Many of our customers have a narrow hallway with no floor space for a coat stand. We want to offer them a wall hat rack with two shelves for hats and gloves, a rail for coat hangers and two coat hooks, sold as a kit.

1. Volume: 3,000 a year.
2. Room on the wall: at most 600 mm wide, 400 mm high and 400 mm out from the wall.
3. Shelves: at least 230 mm deep, with at least 200 mm clear height for hats between them.
4. Wet hats must drain and dry on the shelves, and nothing 40 mm thick or more may fall through them.
5. Rail: at least 300 mm of free length. It takes ordinary coat hangers, 440 mm wide, whose hooks fit rails up to 30 mm thick. Leave at least 20 mm free above it for the hooks to pass.
6. Loads, all at once and without lasting bend: 15 kg of coats on the rail, even if pushed to one end; 4 kg spread over each shelf; 4 kg on each hook.
7. Mass: under 5 kg, so that one person can hold the rack up while fixing it.
8. Wall fixing: from the front, with 5 mm screws that the customer buys to suit the wall. The rack must not mark the wall.
9. Home assembly: one cross-head screwdriver and no more than 12 screws, besides those into the wall.
10. Nothing may rattle, and there must be no sharp edges where hands or clothes reach.
11. Use: indoors, with damp coats and hats. The look is bright metal with black, to match our mirrors.
12. Maker: a small metal furniture firm that cuts and folds sheet, saws, drills, bends and welds tube and wire, and powder coats. Woodwork, glass, turning, plating, castings, plastic mouldings and standard hardware come from suppliers.

# The design

**What the hangers and coats fix**

The hangers set the depth. A 440 mm hanger reaches 220 mm behind the rail, and I want space behind it for coats on the hooks. I put the rail's axis 322 mm from the wall, which leaves 102 mm behind the hangers. The hooks go under the rear edge of the lower shelf, 50 mm from the wall, where their load has a short lever.

For strength I take two cases. The first is 200 N spread along the rail with 50 N on each shelf and hook, somewhat more than asked. The second is the asked load with all 15 kg (147 N) pushed to one end of the rail. About 97 % of that, 143 N, then lands on one side of the rack. This second case proves the harder one.

**One tube per side**

A single bent loop, running from one side through the rail to the other, would need no rail joints. But it would fill a carton of at least 500 x 319 x 332 mm, mostly with air. Brackets welded from straight tubes would put their joints where the moment is highest, and each weld would have to be ground before plating. I choose two loose brackets, each one tube with six bends. From the top, each tube forms the upper arm, the upright and the lower arm, then turns inward at the front as a stub for a separate rail.

The weakest section is the upright at its lower wall hole. Measured from the upright, the moment there is 143 N x 300 mm from the rail, 20 N x 151 mm from the lower shelf and 39 N x 28 mm from a hook: 47 N m. A 19 x 2 mm tube has a second moment of 3,912 mm⁴. The 6 mm hole through both walls takes away 2 x 6 x 2 x 8.5² = 1,734, which leaves a section modulus of 229 mm³ and a stress of 205 MPa. Mild steel S235 yields at 235 MPa, which would leave a margin of only 1.15, and about 1.1 with the rack's own weight added. Where people stand below, about 1.5 is usual, so the brackets are of S355 tube: 355 / 205 = 1.7, and over 1.6 with the own weight. With a 1.5 mm wall the same sum gives 248 MPa, which at 355 / 248 = 1.4 falls short of 1.5, and 16 x 2 mm tube gives 367 MPa and would bend. The spread case gives 35.2 N m and 154 MPa.

The bends have a 40 mm centre-line radius, 2.1 diameters, with at least 29 mm of straight between them for the bender's clamp. The lower arm dips 23 mm toward the rail. If it ran level, the rail's collars would pass only 9 mm from the shelf's front tube. With the dip the gap is 26 mm there and 29 mm along the rail.

The shelf screws need pilot holes in the tops of the arms. On a bent bracket the upper arm would stand in the drill's way over the lower one, so these holes are drilled in the straight tube. They lie 36 mm or more from the nearest bend, which keeps them round. The wall holes follow after bending, then polishing and nickel-chrome plating.

**A grid that has to get inside its frame**

Slatted wood stays damp, and water stands on the lands of punched sheet. Half-open 1 mm sheet would also weigh about 0.4 kg a shelf, against 0.31 kg for a grid of 3 mm wire. I take the grid. Its wires are 41 mm apart along the shelf and 37 mm from front to back, so the openings are 38 x 34 mm. All the wires lie in two flat layers, which suits resistance welding in a jig. Before welding, both ends of each wire are deburred on a fine abrasive belt, because burrs under the coating could scratch a hand that reaches for a hat.

The frame is 19 x 1.5 mm tube, 500 x 265 mm, with 60 mm corner radii. Welding the grid to a closed ring would work, but it leaves visible welds on thin tube and a seam to grind. Instead, four of the ten cross wires are longer and sit in holes in the front and rear tubes. They are 256 mm long and the frame's opening is 227 mm, so a closed ring could not take them. The frame is therefore two U-shaped halves, joined in the middle of the short sides by bought ribbed connectors. The wires enter their holes 14.5 mm before the seams shut, and the ribs grip only over the last 12 mm, so the wires are found first and the force comes afterwards.

With 50 N spread over a shelf, an inner carrier wire takes about 14 N over 227 mm: 14 x 227 / 8 = 397 N mm, or 150 MPa in 3 mm wire.

The holes are 3.8 mm, to leave room for the powder coat, so the grid could rattle. Small elastomer buffers clip on the wires beside the front and rear tubes, and each presses two soft lips against its tube.

**Joining shelves, rail and hooks**

Each shelf lies on the arms and is held by four countersunk tapping screws, ST3.9 x 32, from above. They pass through both walls of the frame and bite in the arm's 2 mm wall, so no holes show in the arms. There are 252 mm free above the lower frame's sides, enough for an ordinary screwdriver even under the upper arms.

The rail is 22.2 x 0.7 mm steel tube with a black powder coat. With 200 N in its middle it sees 200 x 372 / 4 = 18.6 N m, or 75 MPa. Its 20.8 mm bore would hang loose on the 19 mm stubs, and steel would rub on chrome. A polypropylene collar in each end fills the gap, and the stubs reach 24 mm into the rail. Once the shelves are screwed down, the brackets cannot spread and the rail is trapped without screws of its own.

The hooks are aluminium die castings, each drawn up under the rear tube by one M4 x 30 screw from above. That makes ten screws in all.

**Against the wall**

A bare upright would press on the wall along a line. A moulded polypropylene spacer, 190 mm long, cradles it and stands on the wall with a flat rim and ribs. In the one-sided case the moment about the wall face is about 55 N m. Over the 146 mm between the holes, the upper screw is pulled with about 375 N before the rack's own weight. That weight adds about 3.1 N m on each side, or 21 N, which makes about 400 N. A weak plug may let the loaded rack fall, so the instructions ask for upper screws and plugs that each hold at least 600 N, 1.5 times the pull. They also say that the screws cross 31.5 mm of upright and spacer before they reach the wall.

**Order of assembly**

We weld and coat the grids, clip on the buffers, close the frames round them and press the collars into the rail. The customer screws the hooks to the lower shelf, pushes the brackets onto the rail and bought domed plugs into the upper arms, then screws down the lower shelf and after it the upper one. The spacers are pushed on last, and the rack goes to the wall.

**Check against the brief**

The model below still lacks the longer buffer lips called for under 10, and this holds up its release.

1. Volume: the processes suit 3,000 a year; the moulds and the die are not costed.
2. Room: met, 500 mm wide, 357 mm high and 335 mm out over the collars.
3. Shelves: met, 265 mm deep, with about 247 mm clear at the rear corners, the tightest place, where the upper arms turn down.
4. Drainage and openings: met, 34 mm at most across the narrow way. The gap between shelf and wall is 40.5 mm, though, so a glove can slip down behind. Whether the 40 mm limit covers this gap too must be asked before release; if it does, the shelves must sit closer to the wall.
5. Rail: met, 354 mm free, 22.2 mm thick, 26 mm clear at the collars.
6. Loads: met by calculation, 205 MPa in the bracket, 150 MPa in the wires, 75 MPa in the rail and about 30 MPa in the frame at the hooks, the last three against 235 MPa. A hook with its load at one prong's tip sees at most 39 N x 31.5 mm / 30.9 mm³ = 40 MPa, and A380 yields at about 160 MPa. The bracket's margin in S355 is 1.7 with all coats at one end, and over 1.6 with the rack's own weight added. S355 stretches less than S235 and is harder to cut a thread in, so the bends, and driving the shelf screws by hand, must be tried before release. Creep of the plastic collars and spacers is to be tested.
7. Mass: met, 4.1 kg.
8. Wall fixing: met for the screws, with four 6 mm holes open to the front. Marks on the wall after long loading are to be tested.
9. Assembly: met, ten screws with cross recesses, besides the four into the wall. They squeeze hollow tube, so they must be tightened by hand only.
10. Rattle: missed, because the buffers' lips bend 0.7 mm and the scatter of frame and grid may reach about as much. The lips must reach further, by a length to be worked out from that scatter, though the frames will then be harder to close. Edges: met, as the cut wire ends are deburred and coated, and sit inside the frame.
11. Damp: to be tested; the frame tubes are bare inside. The look is met with chromed brackets and black for the rest, apart from the zinc-plated screws.
12. Maker: met, as tube and wire are sawn, drilled, bent, welded and powder coated in house, while plating, castings, mouldings and standard parts come from suppliers.

design.py (build123d, millimetres) builds the pieces and their assembly, and ends with product, the parts list, where each made piece names the folder of its shop programs. Its other words: joins: how the copies of a body hold; order: each copy with the way it comes from, and how far; stands: false if it is held, hung or bolted down; mounted: what a wall, door or bench holds; carries: the load of its use; yearly: how many are made in a year; spec: the ratings, loads, sizes and flows of such a product.

FILE: design.py
"""Wall hat rack: two wire grid shelves, a hanger rail and two anchor hooks on chromed tube brackets."""
from math import atan2, degrees, radians, sqrt, tan

from build123d import *


# Tube of brackets and shelf frames
TUBE_D = 19
BRACKET_WALL, FRAME_WALL = 2, 1.5
TUBE_R = TUBE_D / 2
BRACKET_BORE, FRAME_BORE = TUBE_D - 2 * BRACKET_WALL, TUBE_D - 2 * FRAME_WALL
DEBURR = 0.4
DRAFT, ROOT_R = 1, 0.5  # draft and inside corners of the mouldings
GRIP = 0.1  # by which plastic seats are tight, on the diameter

# Shelf: two U-shaped halves that meet in the middle of the short sides
SHELF_L, SHELF_W, CORNER_R = 500, 265, 60
SHELF_GAP = 290
SIDE_X, BACK_Y = (SHELF_L - TUBE_D) / 2, (SHELF_W - TUBE_D) / 2
DOWEL_L, DOWEL_FLANGE = 40, 0.6  # the connector in each seam

# Countersunk screws, down through both walls of the frame: each head lies flush in the top and shuts its hole
SHELF_SCREW_D, SHELF_SCREW_L = 3.9, 32  # DIN 7982 ST3.9
HOOK_SCREW_D, HOOK_SCREW_L = 4, 30  # DIN 965 M4
HEAD_D, CLEAR_D, PILOT_D = 7.5, 5.5, 3.2
HOOK_CLEAR_D = 4.5  # closer in the lower wall, so that a hook can't swing round the tube
SINK_D = HEAD_D
SCREW_YS = (-34, 34)

# Grid: long wires under cross wires; every third cross wire is a carrier that enters the frame
WIRE_D, PITCH_X, PITCH_Y, WIRES_ACROSS, END_X, OVERHANG = 3, 41, 37, 10, 217, 3
WIRE_HOLE_D = 3.8
WIRE_SINK_D = WIRE_HOLE_D + 2
CROSS_Z = (WIRE_D - WIRE_HOLE_D) / 2  # the carriers lie on the floor of their holes
LONG_Z = CROSS_Z - WIRE_D + 0.05
EDGE_Y, CROSS_OVERHANG = 110.5, 2
BUFFER_D, BUFFER_L = 5.6, 8
BUFFER_SLIT, LIP_REACH, LIP_ROOT, LIP_TIP, LIP_ANGLE = 2.2, 5, 2, 0.8, 30
GRID_XS = [(i - (WIRES_ACROSS - 1) / 2) * PITCH_X for i in range(WIRES_ACROSS)]
CARRIER_XS = GRID_XS[::3]
CROSS_XS = [x for x in GRID_XS if x not in CARRIER_XS]
LONG_YS = [i * PITCH_Y for i in range(-2, 3)]
BUFFER_AIM = degrees(atan2(BACK_Y - EDGE_Y, -LONG_Z))  # the lips point at the tube's axis
BUFFER_XS = (-2 * PITCH_X, 2 * PITCH_X)
LONG_L, EDGE_L = 2 * (END_X + OVERHANG), 2 * (GRID_XS[-1] + OVERHANG)
CROSS_L, END_L = 2 * (EDGE_Y + CROSS_OVERHANG), 2 * (LONG_YS[-1] + OVERHANG)
CARRIER_L = 2 * BACK_Y + 10  # they are in their holes before the dowels' fins bite

# Bracket: z = 0 on the axis of its lower arm
BEND_R, SPLAY_L, SPLAY_DROP, DIP_L = 40, 69, 12, 72
TIP_Y, UPRIGHT_X, UPRIGHT_Y = -82, 199, 151
RAIL_Y, RAIL_DROP = -149, 23
STUB_X = 162  # the stub's end inside the rail
WALL_HOLE_D, WALL_HOLE_PITCH = 6, 146  # for 5 mm wall screws, which the buyer chooses
WALL_SINK_D = 7
WALL_HOLE_ZS = [(SHELF_GAP + side * WALL_HOLE_PITCH) / 2 for side in (-1, 1)]

# Rail and its collars
RAIL_D, RAIL_L = 22.2, 372
RAIL_WALL = 0.7  # 7/8 inch furniture tube of 22 gauge
COLLAR_D, COLLAR_L = 27, 12
COLLAR_FLANGE, SKIRT_WALL, COLLAR_LAND, STOP_T = 3, 1.6, 2, 1.2
SLEEVE_WALL, BEAD_PLAY, END_PLAY = 0.7, 0.2, 0.5
STOP_Z = STUB_X - END_PLAY - RAIL_L / 2

# End plug and dowel: stock tube inserts
PLUG_RIM, PLUG_DOME = 1.5, 2.5
PLUG_L, SHANK_WALL, FINS, FIN_PITCH, FIN_H, FIN_T = 15, 1.2, 3, 4, 2, 0.6

# Wall spacer
SPACER_L, SPACER_W, SPACER_H, SPACER_SLOPE = 190, 24, 18, 7
STAND_OFF = 22  # from the wall to the upright's axis
SPACER_WALL, RIBS, RIB_T, BOSS_D = 2, 6, 1.2, 10
RIB_PITCH = WALL_HOLE_PITCH / (RIBS - 1)
PEG_D, PEG_H, PEG_WALL = 6, 4.5, 0.8  # in a hole in the upright's back

# Anchor hook: z = 0 on the axis of the tube that it hangs under
HOOK_XS = (-SHELF_L / 4, SHELF_L / 4)
SADDLE_L, SADDLE_W, SADDLE_H, SADDLE_TOP = 24, 14, 5.5, -6.8
STEM_TOP_D, STEM_FOOT_D, CROWN_D, PRONG_D = 9.5, 8, 8.6, 6.8
ELBOW_R, STEM_BLEND = 4, 3.5
CROWN_Z, ELBOW, PRONG_TIP = -53, (22.5, -50.5), (31.5, -38.5)
HOOK_THREAD_L, HOOK_PILOT_D, HOOK_PILOT_L = 13, 3.3, 16

LOWER_Z = CROWN_D / 2 - CROWN_Z
ARM_Z = LOWER_Z - TUBE_D

FRAME_CORNERS = [(-SIDE_X, DOWEL_FLANGE / 2, 0), (-SIDE_X, BACK_Y, 0), (SIDE_X, BACK_Y, 0), (SIDE_X, DOWEL_FLANGE / 2, 0)]


def bracket_corners(side):
    """Corners of the centre line from the upper arm's tip to the rail stub; side is -1 left, 1 right."""
    arm_x, upright_x = side * SIDE_X, side * UPRIGHT_X
    splay_y, dip_y = UPRIGHT_Y - SPLAY_L, RAIL_Y + DIP_L
    return [(arm_x, TIP_Y, SHELF_GAP), (arm_x, splay_y, SHELF_GAP),
            (upright_x, UPRIGHT_Y, SHELF_GAP - SPLAY_DROP), (upright_x, UPRIGHT_Y, 0),
            (arm_x, splay_y, 0), (arm_x, dip_y, 0),
            (arm_x, RAIL_Y, -RAIL_DROP), (side * STUB_X, RAIL_Y, -RAIL_DROP)]


def bent_tube(corners, radius, wall):
    with BuildPart() as tube:
        with BuildLine() as path:
            FilletPolyline(corners, radius=radius)
        with BuildSketch(Plane(corners[0], z_dir=Vector(corners[1]) - Vector(corners[0]))):
            Circle(TUBE_R)
            Circle(TUBE_R - wall, mode=Mode.SUBTRACT)
        sweep(path=path.wire())
        chamfer(tube.faces().filter_by(GeomType.PLANE).edges(), DEBURR)
    return tube.part


def sunk_hole(d, sink_d, depth):
    """A hole from a tube's crown, with a 90 degree countersink that is sink_d across there."""
    with Locations((0, 0, 1)):
        CounterSinkHole(d / 2, sink_d / 2 + 1, depth + 1, 90)


def make_bracket(side):
    with BuildPart() as bracket:
        add(bent_tube(bracket_corners(side), BEND_R, BRACKET_WALL))
        with Locations([(side * SIDE_X, y, z + TUBE_R) for y in SCREW_YS for z in (0, SHELF_GAP)]):
            Cylinder(PILOT_D / 2, TUBE_R, mode=Mode.SUBTRACT)
        with Locations([Plane((side * UPRIGHT_X, UPRIGHT_Y - TUBE_R, z), z_dir=(0, -1, 0)) for z in WALL_HOLE_ZS]):
            sunk_hole(WALL_HOLE_D, WALL_SINK_D, TUBE_D + 1)
        with Locations(Plane((side * UPRIGHT_X, UPRIGHT_Y + TUBE_R, SHELF_GAP / 2), z_dir=(0, 1, 0))):
            Hole(PEG_D / 2, TUBE_R)
    return bracket.part


def make_left_bracket():
    return make_bracket(-1)


def make_right_bracket():
    return make_bracket(1)


def frame_screws(hook_xs=()):
    return [(x, SCREW_YS[1]) for x in (-SIDE_X, SIDE_X)] + [(x, BACK_Y) for x in hook_xs]


def wire_holes():
    """Where the carrier wires enter the tube; the outer two meet the start of the corners."""
    inner_r = CORNER_R - TUBE_R
    return [(x, BACK_Y - CORNER_R + sqrt(inner_r**2 - max(abs(x) - SIDE_X + CORNER_R, 0) ** 2), 0) for x in CARRIER_XS]


def screw_seats(hook_xs):
    """On top at every screw, and underneath where the frame lies on the arms."""
    return ([Plane((x, y, TUBE_R)) for x, y in frame_screws(hook_xs)]
            + [Plane((x, y, -TUBE_R), z_dir=(0, 0, -1)) for x, y in frame_screws()])


def make_frame_half(hook_xs=()):
    with BuildPart() as half:
        add(bent_tube(FRAME_CORNERS, CORNER_R, FRAME_WALL))
        with Locations(screw_seats(hook_xs)):
            sunk_hole(CLEAR_D, SINK_D, TUBE_R)
        with Locations([Plane(at, z_dir=(0, -1, 0)) for at in wire_holes()]):
            sunk_hole(WIRE_HOLE_D, WIRE_SINK_D, TUBE_R)
    return half.part


def make_hook_frame_half():
    with BuildPart() as half:
        add(make_frame_half(HOOK_XS))
        with Locations([(x, BACK_Y, TUBE_R) for x in HOOK_XS]):
            Hole(HOOK_CLEAR_D / 2, TUBE_D + 1)
    return half.part


def make_wire(length):
    with BuildPart() as wire:
        Cylinder(WIRE_D / 2, length, rotation=(0, 90, 0))
    return wire.part


def make_buffer():
    """A slit sleeve; its two lips straddle the frame's tube and bend aside, but must reach further to take up all the scatter of frame and grid."""
    with BuildPart() as buffer:
        with BuildSketch():
            Circle(BUFFER_D / 2)
            with Locations([Rot(0, 0, side * LIP_ANGLE) for side in (-1, 1)]):
                Polygon((0, -LIP_ROOT / 2), (LIP_REACH, -LIP_TIP / 2), (LIP_REACH, LIP_TIP / 2), (0, LIP_ROOT / 2), align=None)
            fillet(vertices().sort_by(Axis.X)[-4:], 0.3)
            Circle(WIRE_D / 2, mode=Mode.SUBTRACT)
            Rectangle(BUFFER_D, BUFFER_SLIT, align=(Align.MAX, Align.CENTER), mode=Mode.SUBTRACT)
        extrude(amount=BUFFER_L / 2, both=True)
    return buffer.part


def make_rail():
    with BuildPart() as rail:
        with BuildSketch(Plane.YZ):
            Circle(RAIL_D / 2)
            Circle(RAIL_D / 2 - RAIL_WALL, mode=Mode.SUBTRACT)
        extrude(amount=RAIL_L / 2, both=True)
        chamfer(rail.edges().filter_by(GeomType.CIRCLE).group_by(SortBy.RADIUS)[0], DEBURR)
    return rail.part


def make_collar():
    """A bush for the rail's end, which lies on z = 0 under the skirt. The bead in its mouth bears on the bracket's stub.
    Its tapered sleeve is tight in the rail at the root and on the stub at the tip, where a ring stops the stub."""
    root_r, grip_r, bead_r = (RAIL_D + GRIP) / 2 - RAIL_WALL, (TUBE_D - GRIP) / 2, (TUBE_D + BEAD_PLAY) / 2
    rim_z, tip_z, lean = COLLAR_FLANGE - COLLAR_L, STOP_Z - STOP_T, COLLAR_L * tan(radians(DRAFT))
    skirt_r, ring_r = COLLAR_D / 2 - SKIRT_WALL, BRACKET_BORE / 2
    with BuildPart() as collar:
        with BuildSketch(Plane.XZ):
            Polygon((bead_r + lean / 2, COLLAR_FLANGE), (bead_r, COLLAR_FLANGE - COLLAR_LAND),  # bead
                    (root_r - SLEEVE_WALL, 0), (grip_r, STOP_Z + COLLAR_LAND), (grip_r, STOP_Z),  # seat of the stub
                    (ring_r + lean, STOP_Z), (ring_r, tip_z),  # stop ring
                    (grip_r + SLEEVE_WALL, tip_z), (root_r, -COLLAR_LAND), (root_r, 0),  # seat of the rail
                    (skirt_r - lean, 0), (skirt_r, rim_z), (COLLAR_D / 2 - lean, rim_z),  # skirt
                    (COLLAR_D / 2, COLLAR_FLANGE), align=None)
            tip, stop, *_, groove, mouth = (level.sort_by(Axis.X) for level in vertices().group_by(Axis.Y))
            fillet([tip[-1], stop[-1], *groove[1:], *mouth], ROOT_R)
        revolve(axis=Axis.Z)
    return collar.part


def finned_shank(bore, length):
    """The shank of a stock tube insert, from z = 0 down."""
    shank_r, fin_r = bore / 2 - FIN_H, (bore + GRIP) / 2  # the fins as they sit, bent back; 1 over the bore when free
    with BuildPart() as shank:
        with BuildSketch(Plane.XZ):
            with Locations((shank_r, 0)):
                Rectangle(SHANK_WALL, length, align=Align.MAX)
            with Locations([(0, -(i + 1) * FIN_PITCH) for i in range(FINS)]):
                Polygon((shank_r, -3 * FIN_T), (fin_r, 0), (fin_r, FIN_T), (shank_r, -1.5 * FIN_T), align=None)
        revolve(axis=Axis.Z)
    return shank.part


def make_end_plug():
    """The domed head lies on the tube's end at z = 0."""
    with BuildPart() as plug:
        with BuildSketch(Plane.XZ):
            with BuildLine():
                rim = Polyline((0, PLUG_RIM + PLUG_DOME), (0, 0), (TUBE_R, 0), (TUBE_R, PLUG_RIM))
                TangentArc(rim @ 0, rim @ 1, tangent=(1, 0))
            make_face()
            fillet(vertices().group_by(Axis.X)[-1].sort_by(Axis.Y)[-1], 1)
        revolve(axis=Axis.Z)
        add(finned_shank(BRACKET_BORE, PLUG_L))
    return plug.part


def make_dowel():
    """Both tube ends stop on the flange in its middle."""
    with BuildPart() as dowel:
        Cylinder(TUBE_R - DEBURR, DOWEL_FLANGE)
        add(finned_shank(FRAME_BORE, DOWEL_L / 2))
        mirror(about=Plane.XY)
    return dowel.part


def spacer_block(inset):
    """The spacer's outside, or with an inset its hollow."""
    with BuildPart() as block:
        with BuildSketch(Plane.XZ):
            Trapezoid(SPACER_W - 2 * inset, SPACER_H, 90 - SPACER_SLOPE, align=(Align.CENTER, Align.MIN))
            with Locations((0, STAND_OFF)):
                Circle(TUBE_R + inset, mode=Mode.SUBTRACT)
            fillet(vertices().group_by(Axis.Y)[-1], 0.8 if inset else 0.5)
        extrude(amount=SPACER_L, both=True)
        with BuildSketch(Plane.YZ):
            Trapezoid(SPACER_L - 2 * inset, STAND_OFF, 90 - DRAFT, align=(Align.CENTER, Align.MIN))
        extrude(amount=SPACER_W, both=True, mode=Mode.INTERSECT)
    return block.part


def make_spacer():
    """The wall is z = 0; the upright lies along y in the cradle. A peg keeps the holes in line until the wall screws clamp it."""
    outside, inside = spacer_block(0), spacer_block(SPACER_WALL)
    holes, bed_z = [(0, side * WALL_HOLE_PITCH / 2) for side in (-1, 1)], STAND_OFF - TUBE_R
    with BuildPart() as hollow:
        add(inside)
        with BuildSketch():
            with GridLocations(0, RIB_PITCH, 1, RIBS):
                Rectangle(SPACER_W, RIB_T)
            with Locations(holes):
                Circle(BOSS_D / 2)
        extrude(amount=SPACER_H, taper=-DRAFT, mode=Mode.SUBTRACT)
        roots = [edge for edge in hollow.edges() if edge.center().Z > 1 and not Axis(edge @ 0.5, edge % 0.5).is_parallel(Axis.Y, 1)]
        fillet(roots, ROOT_R)
    with BuildPart() as spacer:
        add(outside)
        with Locations((0, 0, bed_z)):
            Cylinder((PEG_D + GRIP) / 2, 2 * PEG_H)
        chamfer(spacer.edges(Select.LAST).sort_by(Axis.Z)[-1], PEG_WALL / 2)
        add(hollow.part, mode=Mode.SUBTRACT)
        with BuildSketch():
            with Locations(holes):
                Circle(WALL_HOLE_D / 2)
            Circle(PEG_D / 2 - PEG_WALL)
        extrude(amount=SPACER_H, taper=0.6, mode=Mode.SUBTRACT)
    return spacer.part


def make_hook_casting():
    with BuildPart() as hook:
        # prongs
        with BuildLine(Plane.XZ) as path:
            FilletPolyline((0, CROWN_Z), ELBOW, PRONG_TIP, radius=ELBOW_R)
        prong = Wire(path.line.edges().sort_by(Axis.X)[1:])
        root = Plane(prong.vertices().sort_by(Axis.X)[0], x_dir=(0, 1, 0), z_dir=(ELBOW[0], 0, ELBOW[1] - CROWN_Z))
        with BuildSketch(root):
            Circle(PRONG_D / 2)
        sweep(path=prong)
        fillet(hook.faces().sort_by(Axis.Z)[-1].edges(), PRONG_D / 2 - 0.2)
        mirror(about=Plane.YZ)
        # the bar between them swells toward the crown
        left, right = hook.faces().filter_by(GeomType.PLANE).group_by(Axis.Z)[0].sort_by(Axis.X)
        crown = Plane((0, 0, CROWN_Z), x_dir=(0, 1, 0), z_dir=(1, 0, 0))
        waist = Face(Wire.make_circle((CROWN_D + PRONG_D) / 4, root.offset(-ELBOW[0] / 3)))
        loft([left, waist.mirror(Plane.YZ), Face(Wire.make_circle(CROWN_D / 2, crown)), waist, right])
        # stem, blended into the bar
        with Locations((0, 0, CROWN_Z)):
            Cone(STEM_FOOT_D / 2, STEM_TOP_D / 2, -CROWN_Z - TUBE_R - 1, rotation=(0, 0, 90),
                 align=(Align.CENTER, Align.CENTER, Align.MIN))
        fillet(hook.faces().filter_by(GeomType.CONE).edges().filter_by(GeomType.BSPLINE), STEM_BLEND)
        # saddle
        with BuildSketch(Plane.XZ):
            with Locations((0, SADDLE_TOP - SADDLE_H / 2)):
                RectangleRounded(SADDLE_L, SADDLE_H, 1.2)
        extrude(amount=SADDLE_W / 2, both=True, taper=2 * DRAFT)
        stem = hook.faces().filter_by(GeomType.CONE).sort_by(SortBy.AREA)[-1]
        fillet(stem.edges().filter_by_position(Axis.Z, SADDLE_TOP - SADDLE_H - 1, 0), 1)
        Cylinder(TUBE_R, 2 * SADDLE_L, rotation=(0, 90, 0), mode=Mode.SUBTRACT)
    return hook.part


def make_hook():
    with BuildPart() as hook:
        add(make_hook_casting())
        with Locations((0, 0, -TUBE_R)):
            Hole(HOOK_PILOT_D / 2, HOOK_PILOT_L)
            Hole(HOOK_SCREW_D / 2, HOOK_THREAD_L)
    return hook.part


def make_screw(d, length, point):
    with BuildPart() as screw:
        with BuildSketch(Plane.XZ):
            Polygon((0, 0), (0, -length), ((d - point) / 2, -length), (d / 2, point - length),
                    (d / 2, (d - HEAD_D) / 2), (HEAD_D / 2, 0), align=None)
        revolve(axis=Axis.Z)
        for angle in (0, 90):  # cross recess
            with BuildSketch(Plane.XZ.rotated((0, 0, angle))):
                Polygon((-2.2, 0), (-0.7, -2.4), (0.7, -2.4), (2.2, 0), align=None)
            extrude(amount=0.5, both=True, mode=Mode.SUBTRACT)
    return screw.part


if __name__ == "__main__":
    half, dowel, buffer = make_frame_half(), make_dowel(), make_buffer()
    shelf_screw, hook_screw = make_screw(SHELF_SCREW_D, SHELF_SCREW_L, 3.5), make_screw(HOOK_SCREW_D, HOOK_SCREW_L, 0.7)
    collar, plug, spacer, hook = make_collar(), make_end_plug(), make_spacer(), make_hook()
    long_wire, edge_wire, cross_wire, carrier_wire, end_wire = map(make_wire, (LONG_L, EDGE_L, CROSS_L, CARRIER_L, END_L))
    lower, upper = shelves = [Pos(0, 0, LOWER_Z), Pos(0, 0, LOWER_Z + SHELF_GAP)]
    rail_middle, across, sides = Pos(0, RAIL_Y, ARM_Z - RAIL_DROP), Rot(0, 0, 90), (-1, 1)
    assembly = Compound(children=[
        Pos(0, 0, ARM_Z) * make_left_bracket(),  # Left bracket-1
        Pos(0, 0, ARM_Z) * make_right_bracket(),  # Right bracket-1
        *[s * Rot(0, 0, 180) * half for s in shelves],  # Frame half
        upper * half,  # Frame half-3
        lower * make_hook_frame_half(),  # Hook frame half-1
        *[s * Pos(k * SIDE_X, 0, 0) * Rot(90, 0, 0) * dowel for s in shelves for k in sides],  # Dowel
        *[s * Pos(0, y, LONG_Z) * long_wire for s in shelves for y in LONG_YS],  # Long wire
        *[s * Pos(0, k * EDGE_Y, LONG_Z) * edge_wire for s in shelves for k in sides],  # Edge wire
        *[s * Pos(x, 0, CROSS_Z) * across * cross_wire for s in shelves for x in CROSS_XS],  # Cross wire
        *[s * Pos(x, 0, CROSS_Z) * across * carrier_wire for s in shelves for x in CARRIER_XS],  # Carrier wire
        *[s * Pos(k * END_X, 0, CROSS_Z) * across * end_wire for s in shelves for k in sides],  # End wire
        *[s * Pos(x, k * EDGE_Y, LONG_Z) * Rot(-k * BUFFER_AIM, -90, 0) * buffer for s in shelves for k in sides for x in BUFFER_XS],  # Buffer
        rail_middle * make_rail(),  # Rail-1
        *[rail_middle * Pos(k * RAIL_L / 2, 0, 0) * Rot(0, k * 90, 0) * collar for k in sides],  # Collar
        *[Pos(k * SIDE_X, TIP_Y, ARM_Z + SHELF_GAP) * Rot(90, 0, 0) * plug for k in sides],  # End plug
        *[Pos(k * UPRIGHT_X, UPRIGHT_Y + STAND_OFF, ARM_Z + SHELF_GAP / 2) * Rot(90, 0, 0) * spacer for k in sides],  # Spacer
        *[lower * Pos(x, BACK_Y, 0) * hook for x in HOOK_XS],  # Hook
        *[lower * Pos(x, BACK_Y, TUBE_R) * hook_screw for x in HOOK_XS],  # Hook screw
        *[s * Pos(k * SIDE_X, y, TUBE_R) * shelf_screw for s in shelves for k in sides for y in SCREW_YS],  # Shelf screw
    ])


def copies(name, count, shelf=0):
    """Names of a piece's copies; shelf 0 is the lower one, 1 the upper."""
    return [f"{name}-{shelf * count + i + 1}" for i in range(count)]


def shelf_plan(shelf, name, front, rear, *last_steps):
    """Joins of one shelf, the group in which it is built, and the wires that hats lie on."""
    longs, edges, ends = copies("Long wire", len(LONG_YS), shelf), copies("Edge wire", 2, shelf), copies("End wire", 2, shelf)
    crossing = copies("Cross wire", len(CROSS_XS), shelf) + copies("Carrier wire", len(CARRIER_XS), shelf)
    buffers, dowels = copies("Buffer", 4, shelf), copies("Dowel", 2, shelf)
    joins = [[a, b, "weld"] for a in crossing for b in longs + edges]  # resistance welds
    joins += [[a, b, "weld"] for a in ends for b in longs]
    joins += [[b, edges[i // 2], "snap"] for i, b in enumerate(buffers)]
    joins += [[d, tube, "press"] for d in dowels for tube in (front, rear)]
    # the grid is powder coated between its welds and its buffers, and is only shut in by the frame
    grid = [{"put": longs + edges},
            {"put": crossing + ends, "from": [0, 0, 1], "travel": 20},
            {"put": buffers[:2], "from": [0, EDGE_Y - BACK_Y, -LONG_Z], "travel": 20},
            {"put": buffers[2:], "from": [0, BACK_Y - EDGE_Y, -LONG_Z], "travel": 20}]
    steps = [{"put": [rear]},
             {"put": dowels, "from": [0, -1, 0], "travel": 40},
             {"group": f"{name} grid", "steps": grid},
             {"put": [f"@{name} grid"], "from": [0, -1, 0], "travel": 140},
             {"put": [front], "from": [0, -1, 0], "travel": 140}, *last_steps]
    return joins, {"group": name, "steps": steps}, crossing

def bought_screw(name, d, pitch, length):
    thread = {"male": True, "d": d, "pitch": pitch, "from": [0, 0, -2.7], "to": [0, 0, -length]}
    return {"bought": name, "material": "steel", "finish": "zinc steel", "threads": [thread]}


lower_joins, lower_shelf, lower_wires = shelf_plan(0, "lower shelf", "Frame half-1", "Hook frame half-1",
                                                   {"put": copies("Hook", 2), "from": [0, 0, -1], "travel": 20},
                                                   {"put": copies("Hook screw", 2), "from": [0, 0, 1], "travel": 40})
upper_joins, upper_shelf, upper_wires = shelf_plan(1, "upper shelf", "Frame half-2", "Frame half-3")
BRACKETS = ["Left bracket-1", "Right bracket-1"]
STEEL = "mild steel S235"
BRACKET_STEEL = "steel S355"

product = {
    "name": "Wall hat rack with two grid shelves",
    "yearly": 3000,

    "pieces": {
        "Left bracket": {"folder": "left_bracket", "material": BRACKET_STEEL, "finish": "chrome"},
        "Right bracket": {"folder": "right_bracket", "material": BRACKET_STEEL, "finish": "chrome"},
        "Frame half": {"folder": "frame_half", "material": STEEL, "finish": "black paint"},
        "Hook frame half": {"folder": "hook_frame_half", "material": STEEL, "finish": "black paint"},
        "Long wire": {"folder": "long_wire", "material": STEEL, "finish": "black paint"},
        "Edge wire": {"folder": "edge_wire", "material": STEEL, "finish": "black paint"},
        "Cross wire": {"folder": "cross_wire", "material": STEEL, "finish": "black paint"},
        "Carrier wire": {"folder": "carrier_wire", "material": STEEL, "finish": "black paint"},
        "End wire": {"folder": "end_wire", "material": STEEL, "finish": "black paint"},
        "Buffer": {"folder": "buffer", "material": "TPE", "finish": "black plastic"},
        "Rail": {"folder": "rail", "material": STEEL, "finish": "black paint"},
        "Collar": {"folder": "collar", "material": "PP", "finish": "black plastic"},
        "Spacer": {"folder": "spacer", "material": "PP", "finish": "black plastic"},
        "Hook": {"folder": "hook", "material": "aluminium A380", "finish": "black paint"},
        "End plug": {"bought": "domed ribbed insert for round tube 19 x 2", "material": "LDPE", "finish": "black plastic"},
        "Dowel": {"bought": "ribbed straight connector for round tube 19 x 1.5", "material": "HDPE", "finish": "black plastic"},
        "Hook screw": bought_screw("countersunk screw DIN 965 M4x30", HOOK_SCREW_D, 0.7, HOOK_SCREW_L),
        "Shelf screw": bought_screw("countersunk tapping screw DIN 7982 ST3.9x32", SHELF_SCREW_D, -1.3, SHELF_SCREW_L),
    },
    "joins": lower_joins + upper_joins
    + [[f"{piece}-{n}", bracket, "press"] for n, bracket in enumerate(BRACKETS, 1) for piece in ("End plug", "Collar", "Spacer")]
    + [[name, "Rail-1", "press"] for name in copies("Collar", 2)],
    "order": [
        {"put": ["Rail-1"]},
        {"put": ["Collar-1"], "from": [-1, 0, 0], "travel": 35},
        {"put": ["Collar-2"], "from": [1, 0, 0], "travel": 35},
        {"put": ["Left bracket-1"], "from": [-1, 0, 0], "travel": 50},
        {"put": ["Right bracket-1"], "from": [1, 0, 0], "travel": 50},
        {"put": copies("End plug", 2), "from": [0, -1, 0], "travel": 25},
        lower_shelf,
        {"put": ["@lower shelf"], "from": [0, 0, 1], "travel": 40},
        {"put": copies("Shelf screw", 4), "from": [0, 0, 1], "travel": 40},
        upper_shelf,
        {"put": ["@upper shelf"], "from": [0, 0, 1], "travel": 40},
        {"put": copies("Shelf screw", 4, 1), "from": [0, 0, 1], "travel": 40},
        {"put": copies("Spacer", 2), "from": [0, 1, 0], "travel": 20},
    ],
    "carries": [{"on": ["Rail-1"], "newtons": 200}, {"on": lower_wires, "newtons": 50}, {"on": upper_wires, "newtons": 50},
                {"on": ["Hook-1"], "newtons": 50}, {"on": ["Hook-2"], "newtons": 50}],
    "stands": False,
    "mounted": BRACKETS,  # by the buyer's four screws, which clamp the uprights and their spacers to the wall
    "spec": {"size": [SHELF_L, 335, 357], "grams": 4100, "mates": [[name, f"holes {WALL_HOLE_PITCH}"] for name in BRACKETS]},
}
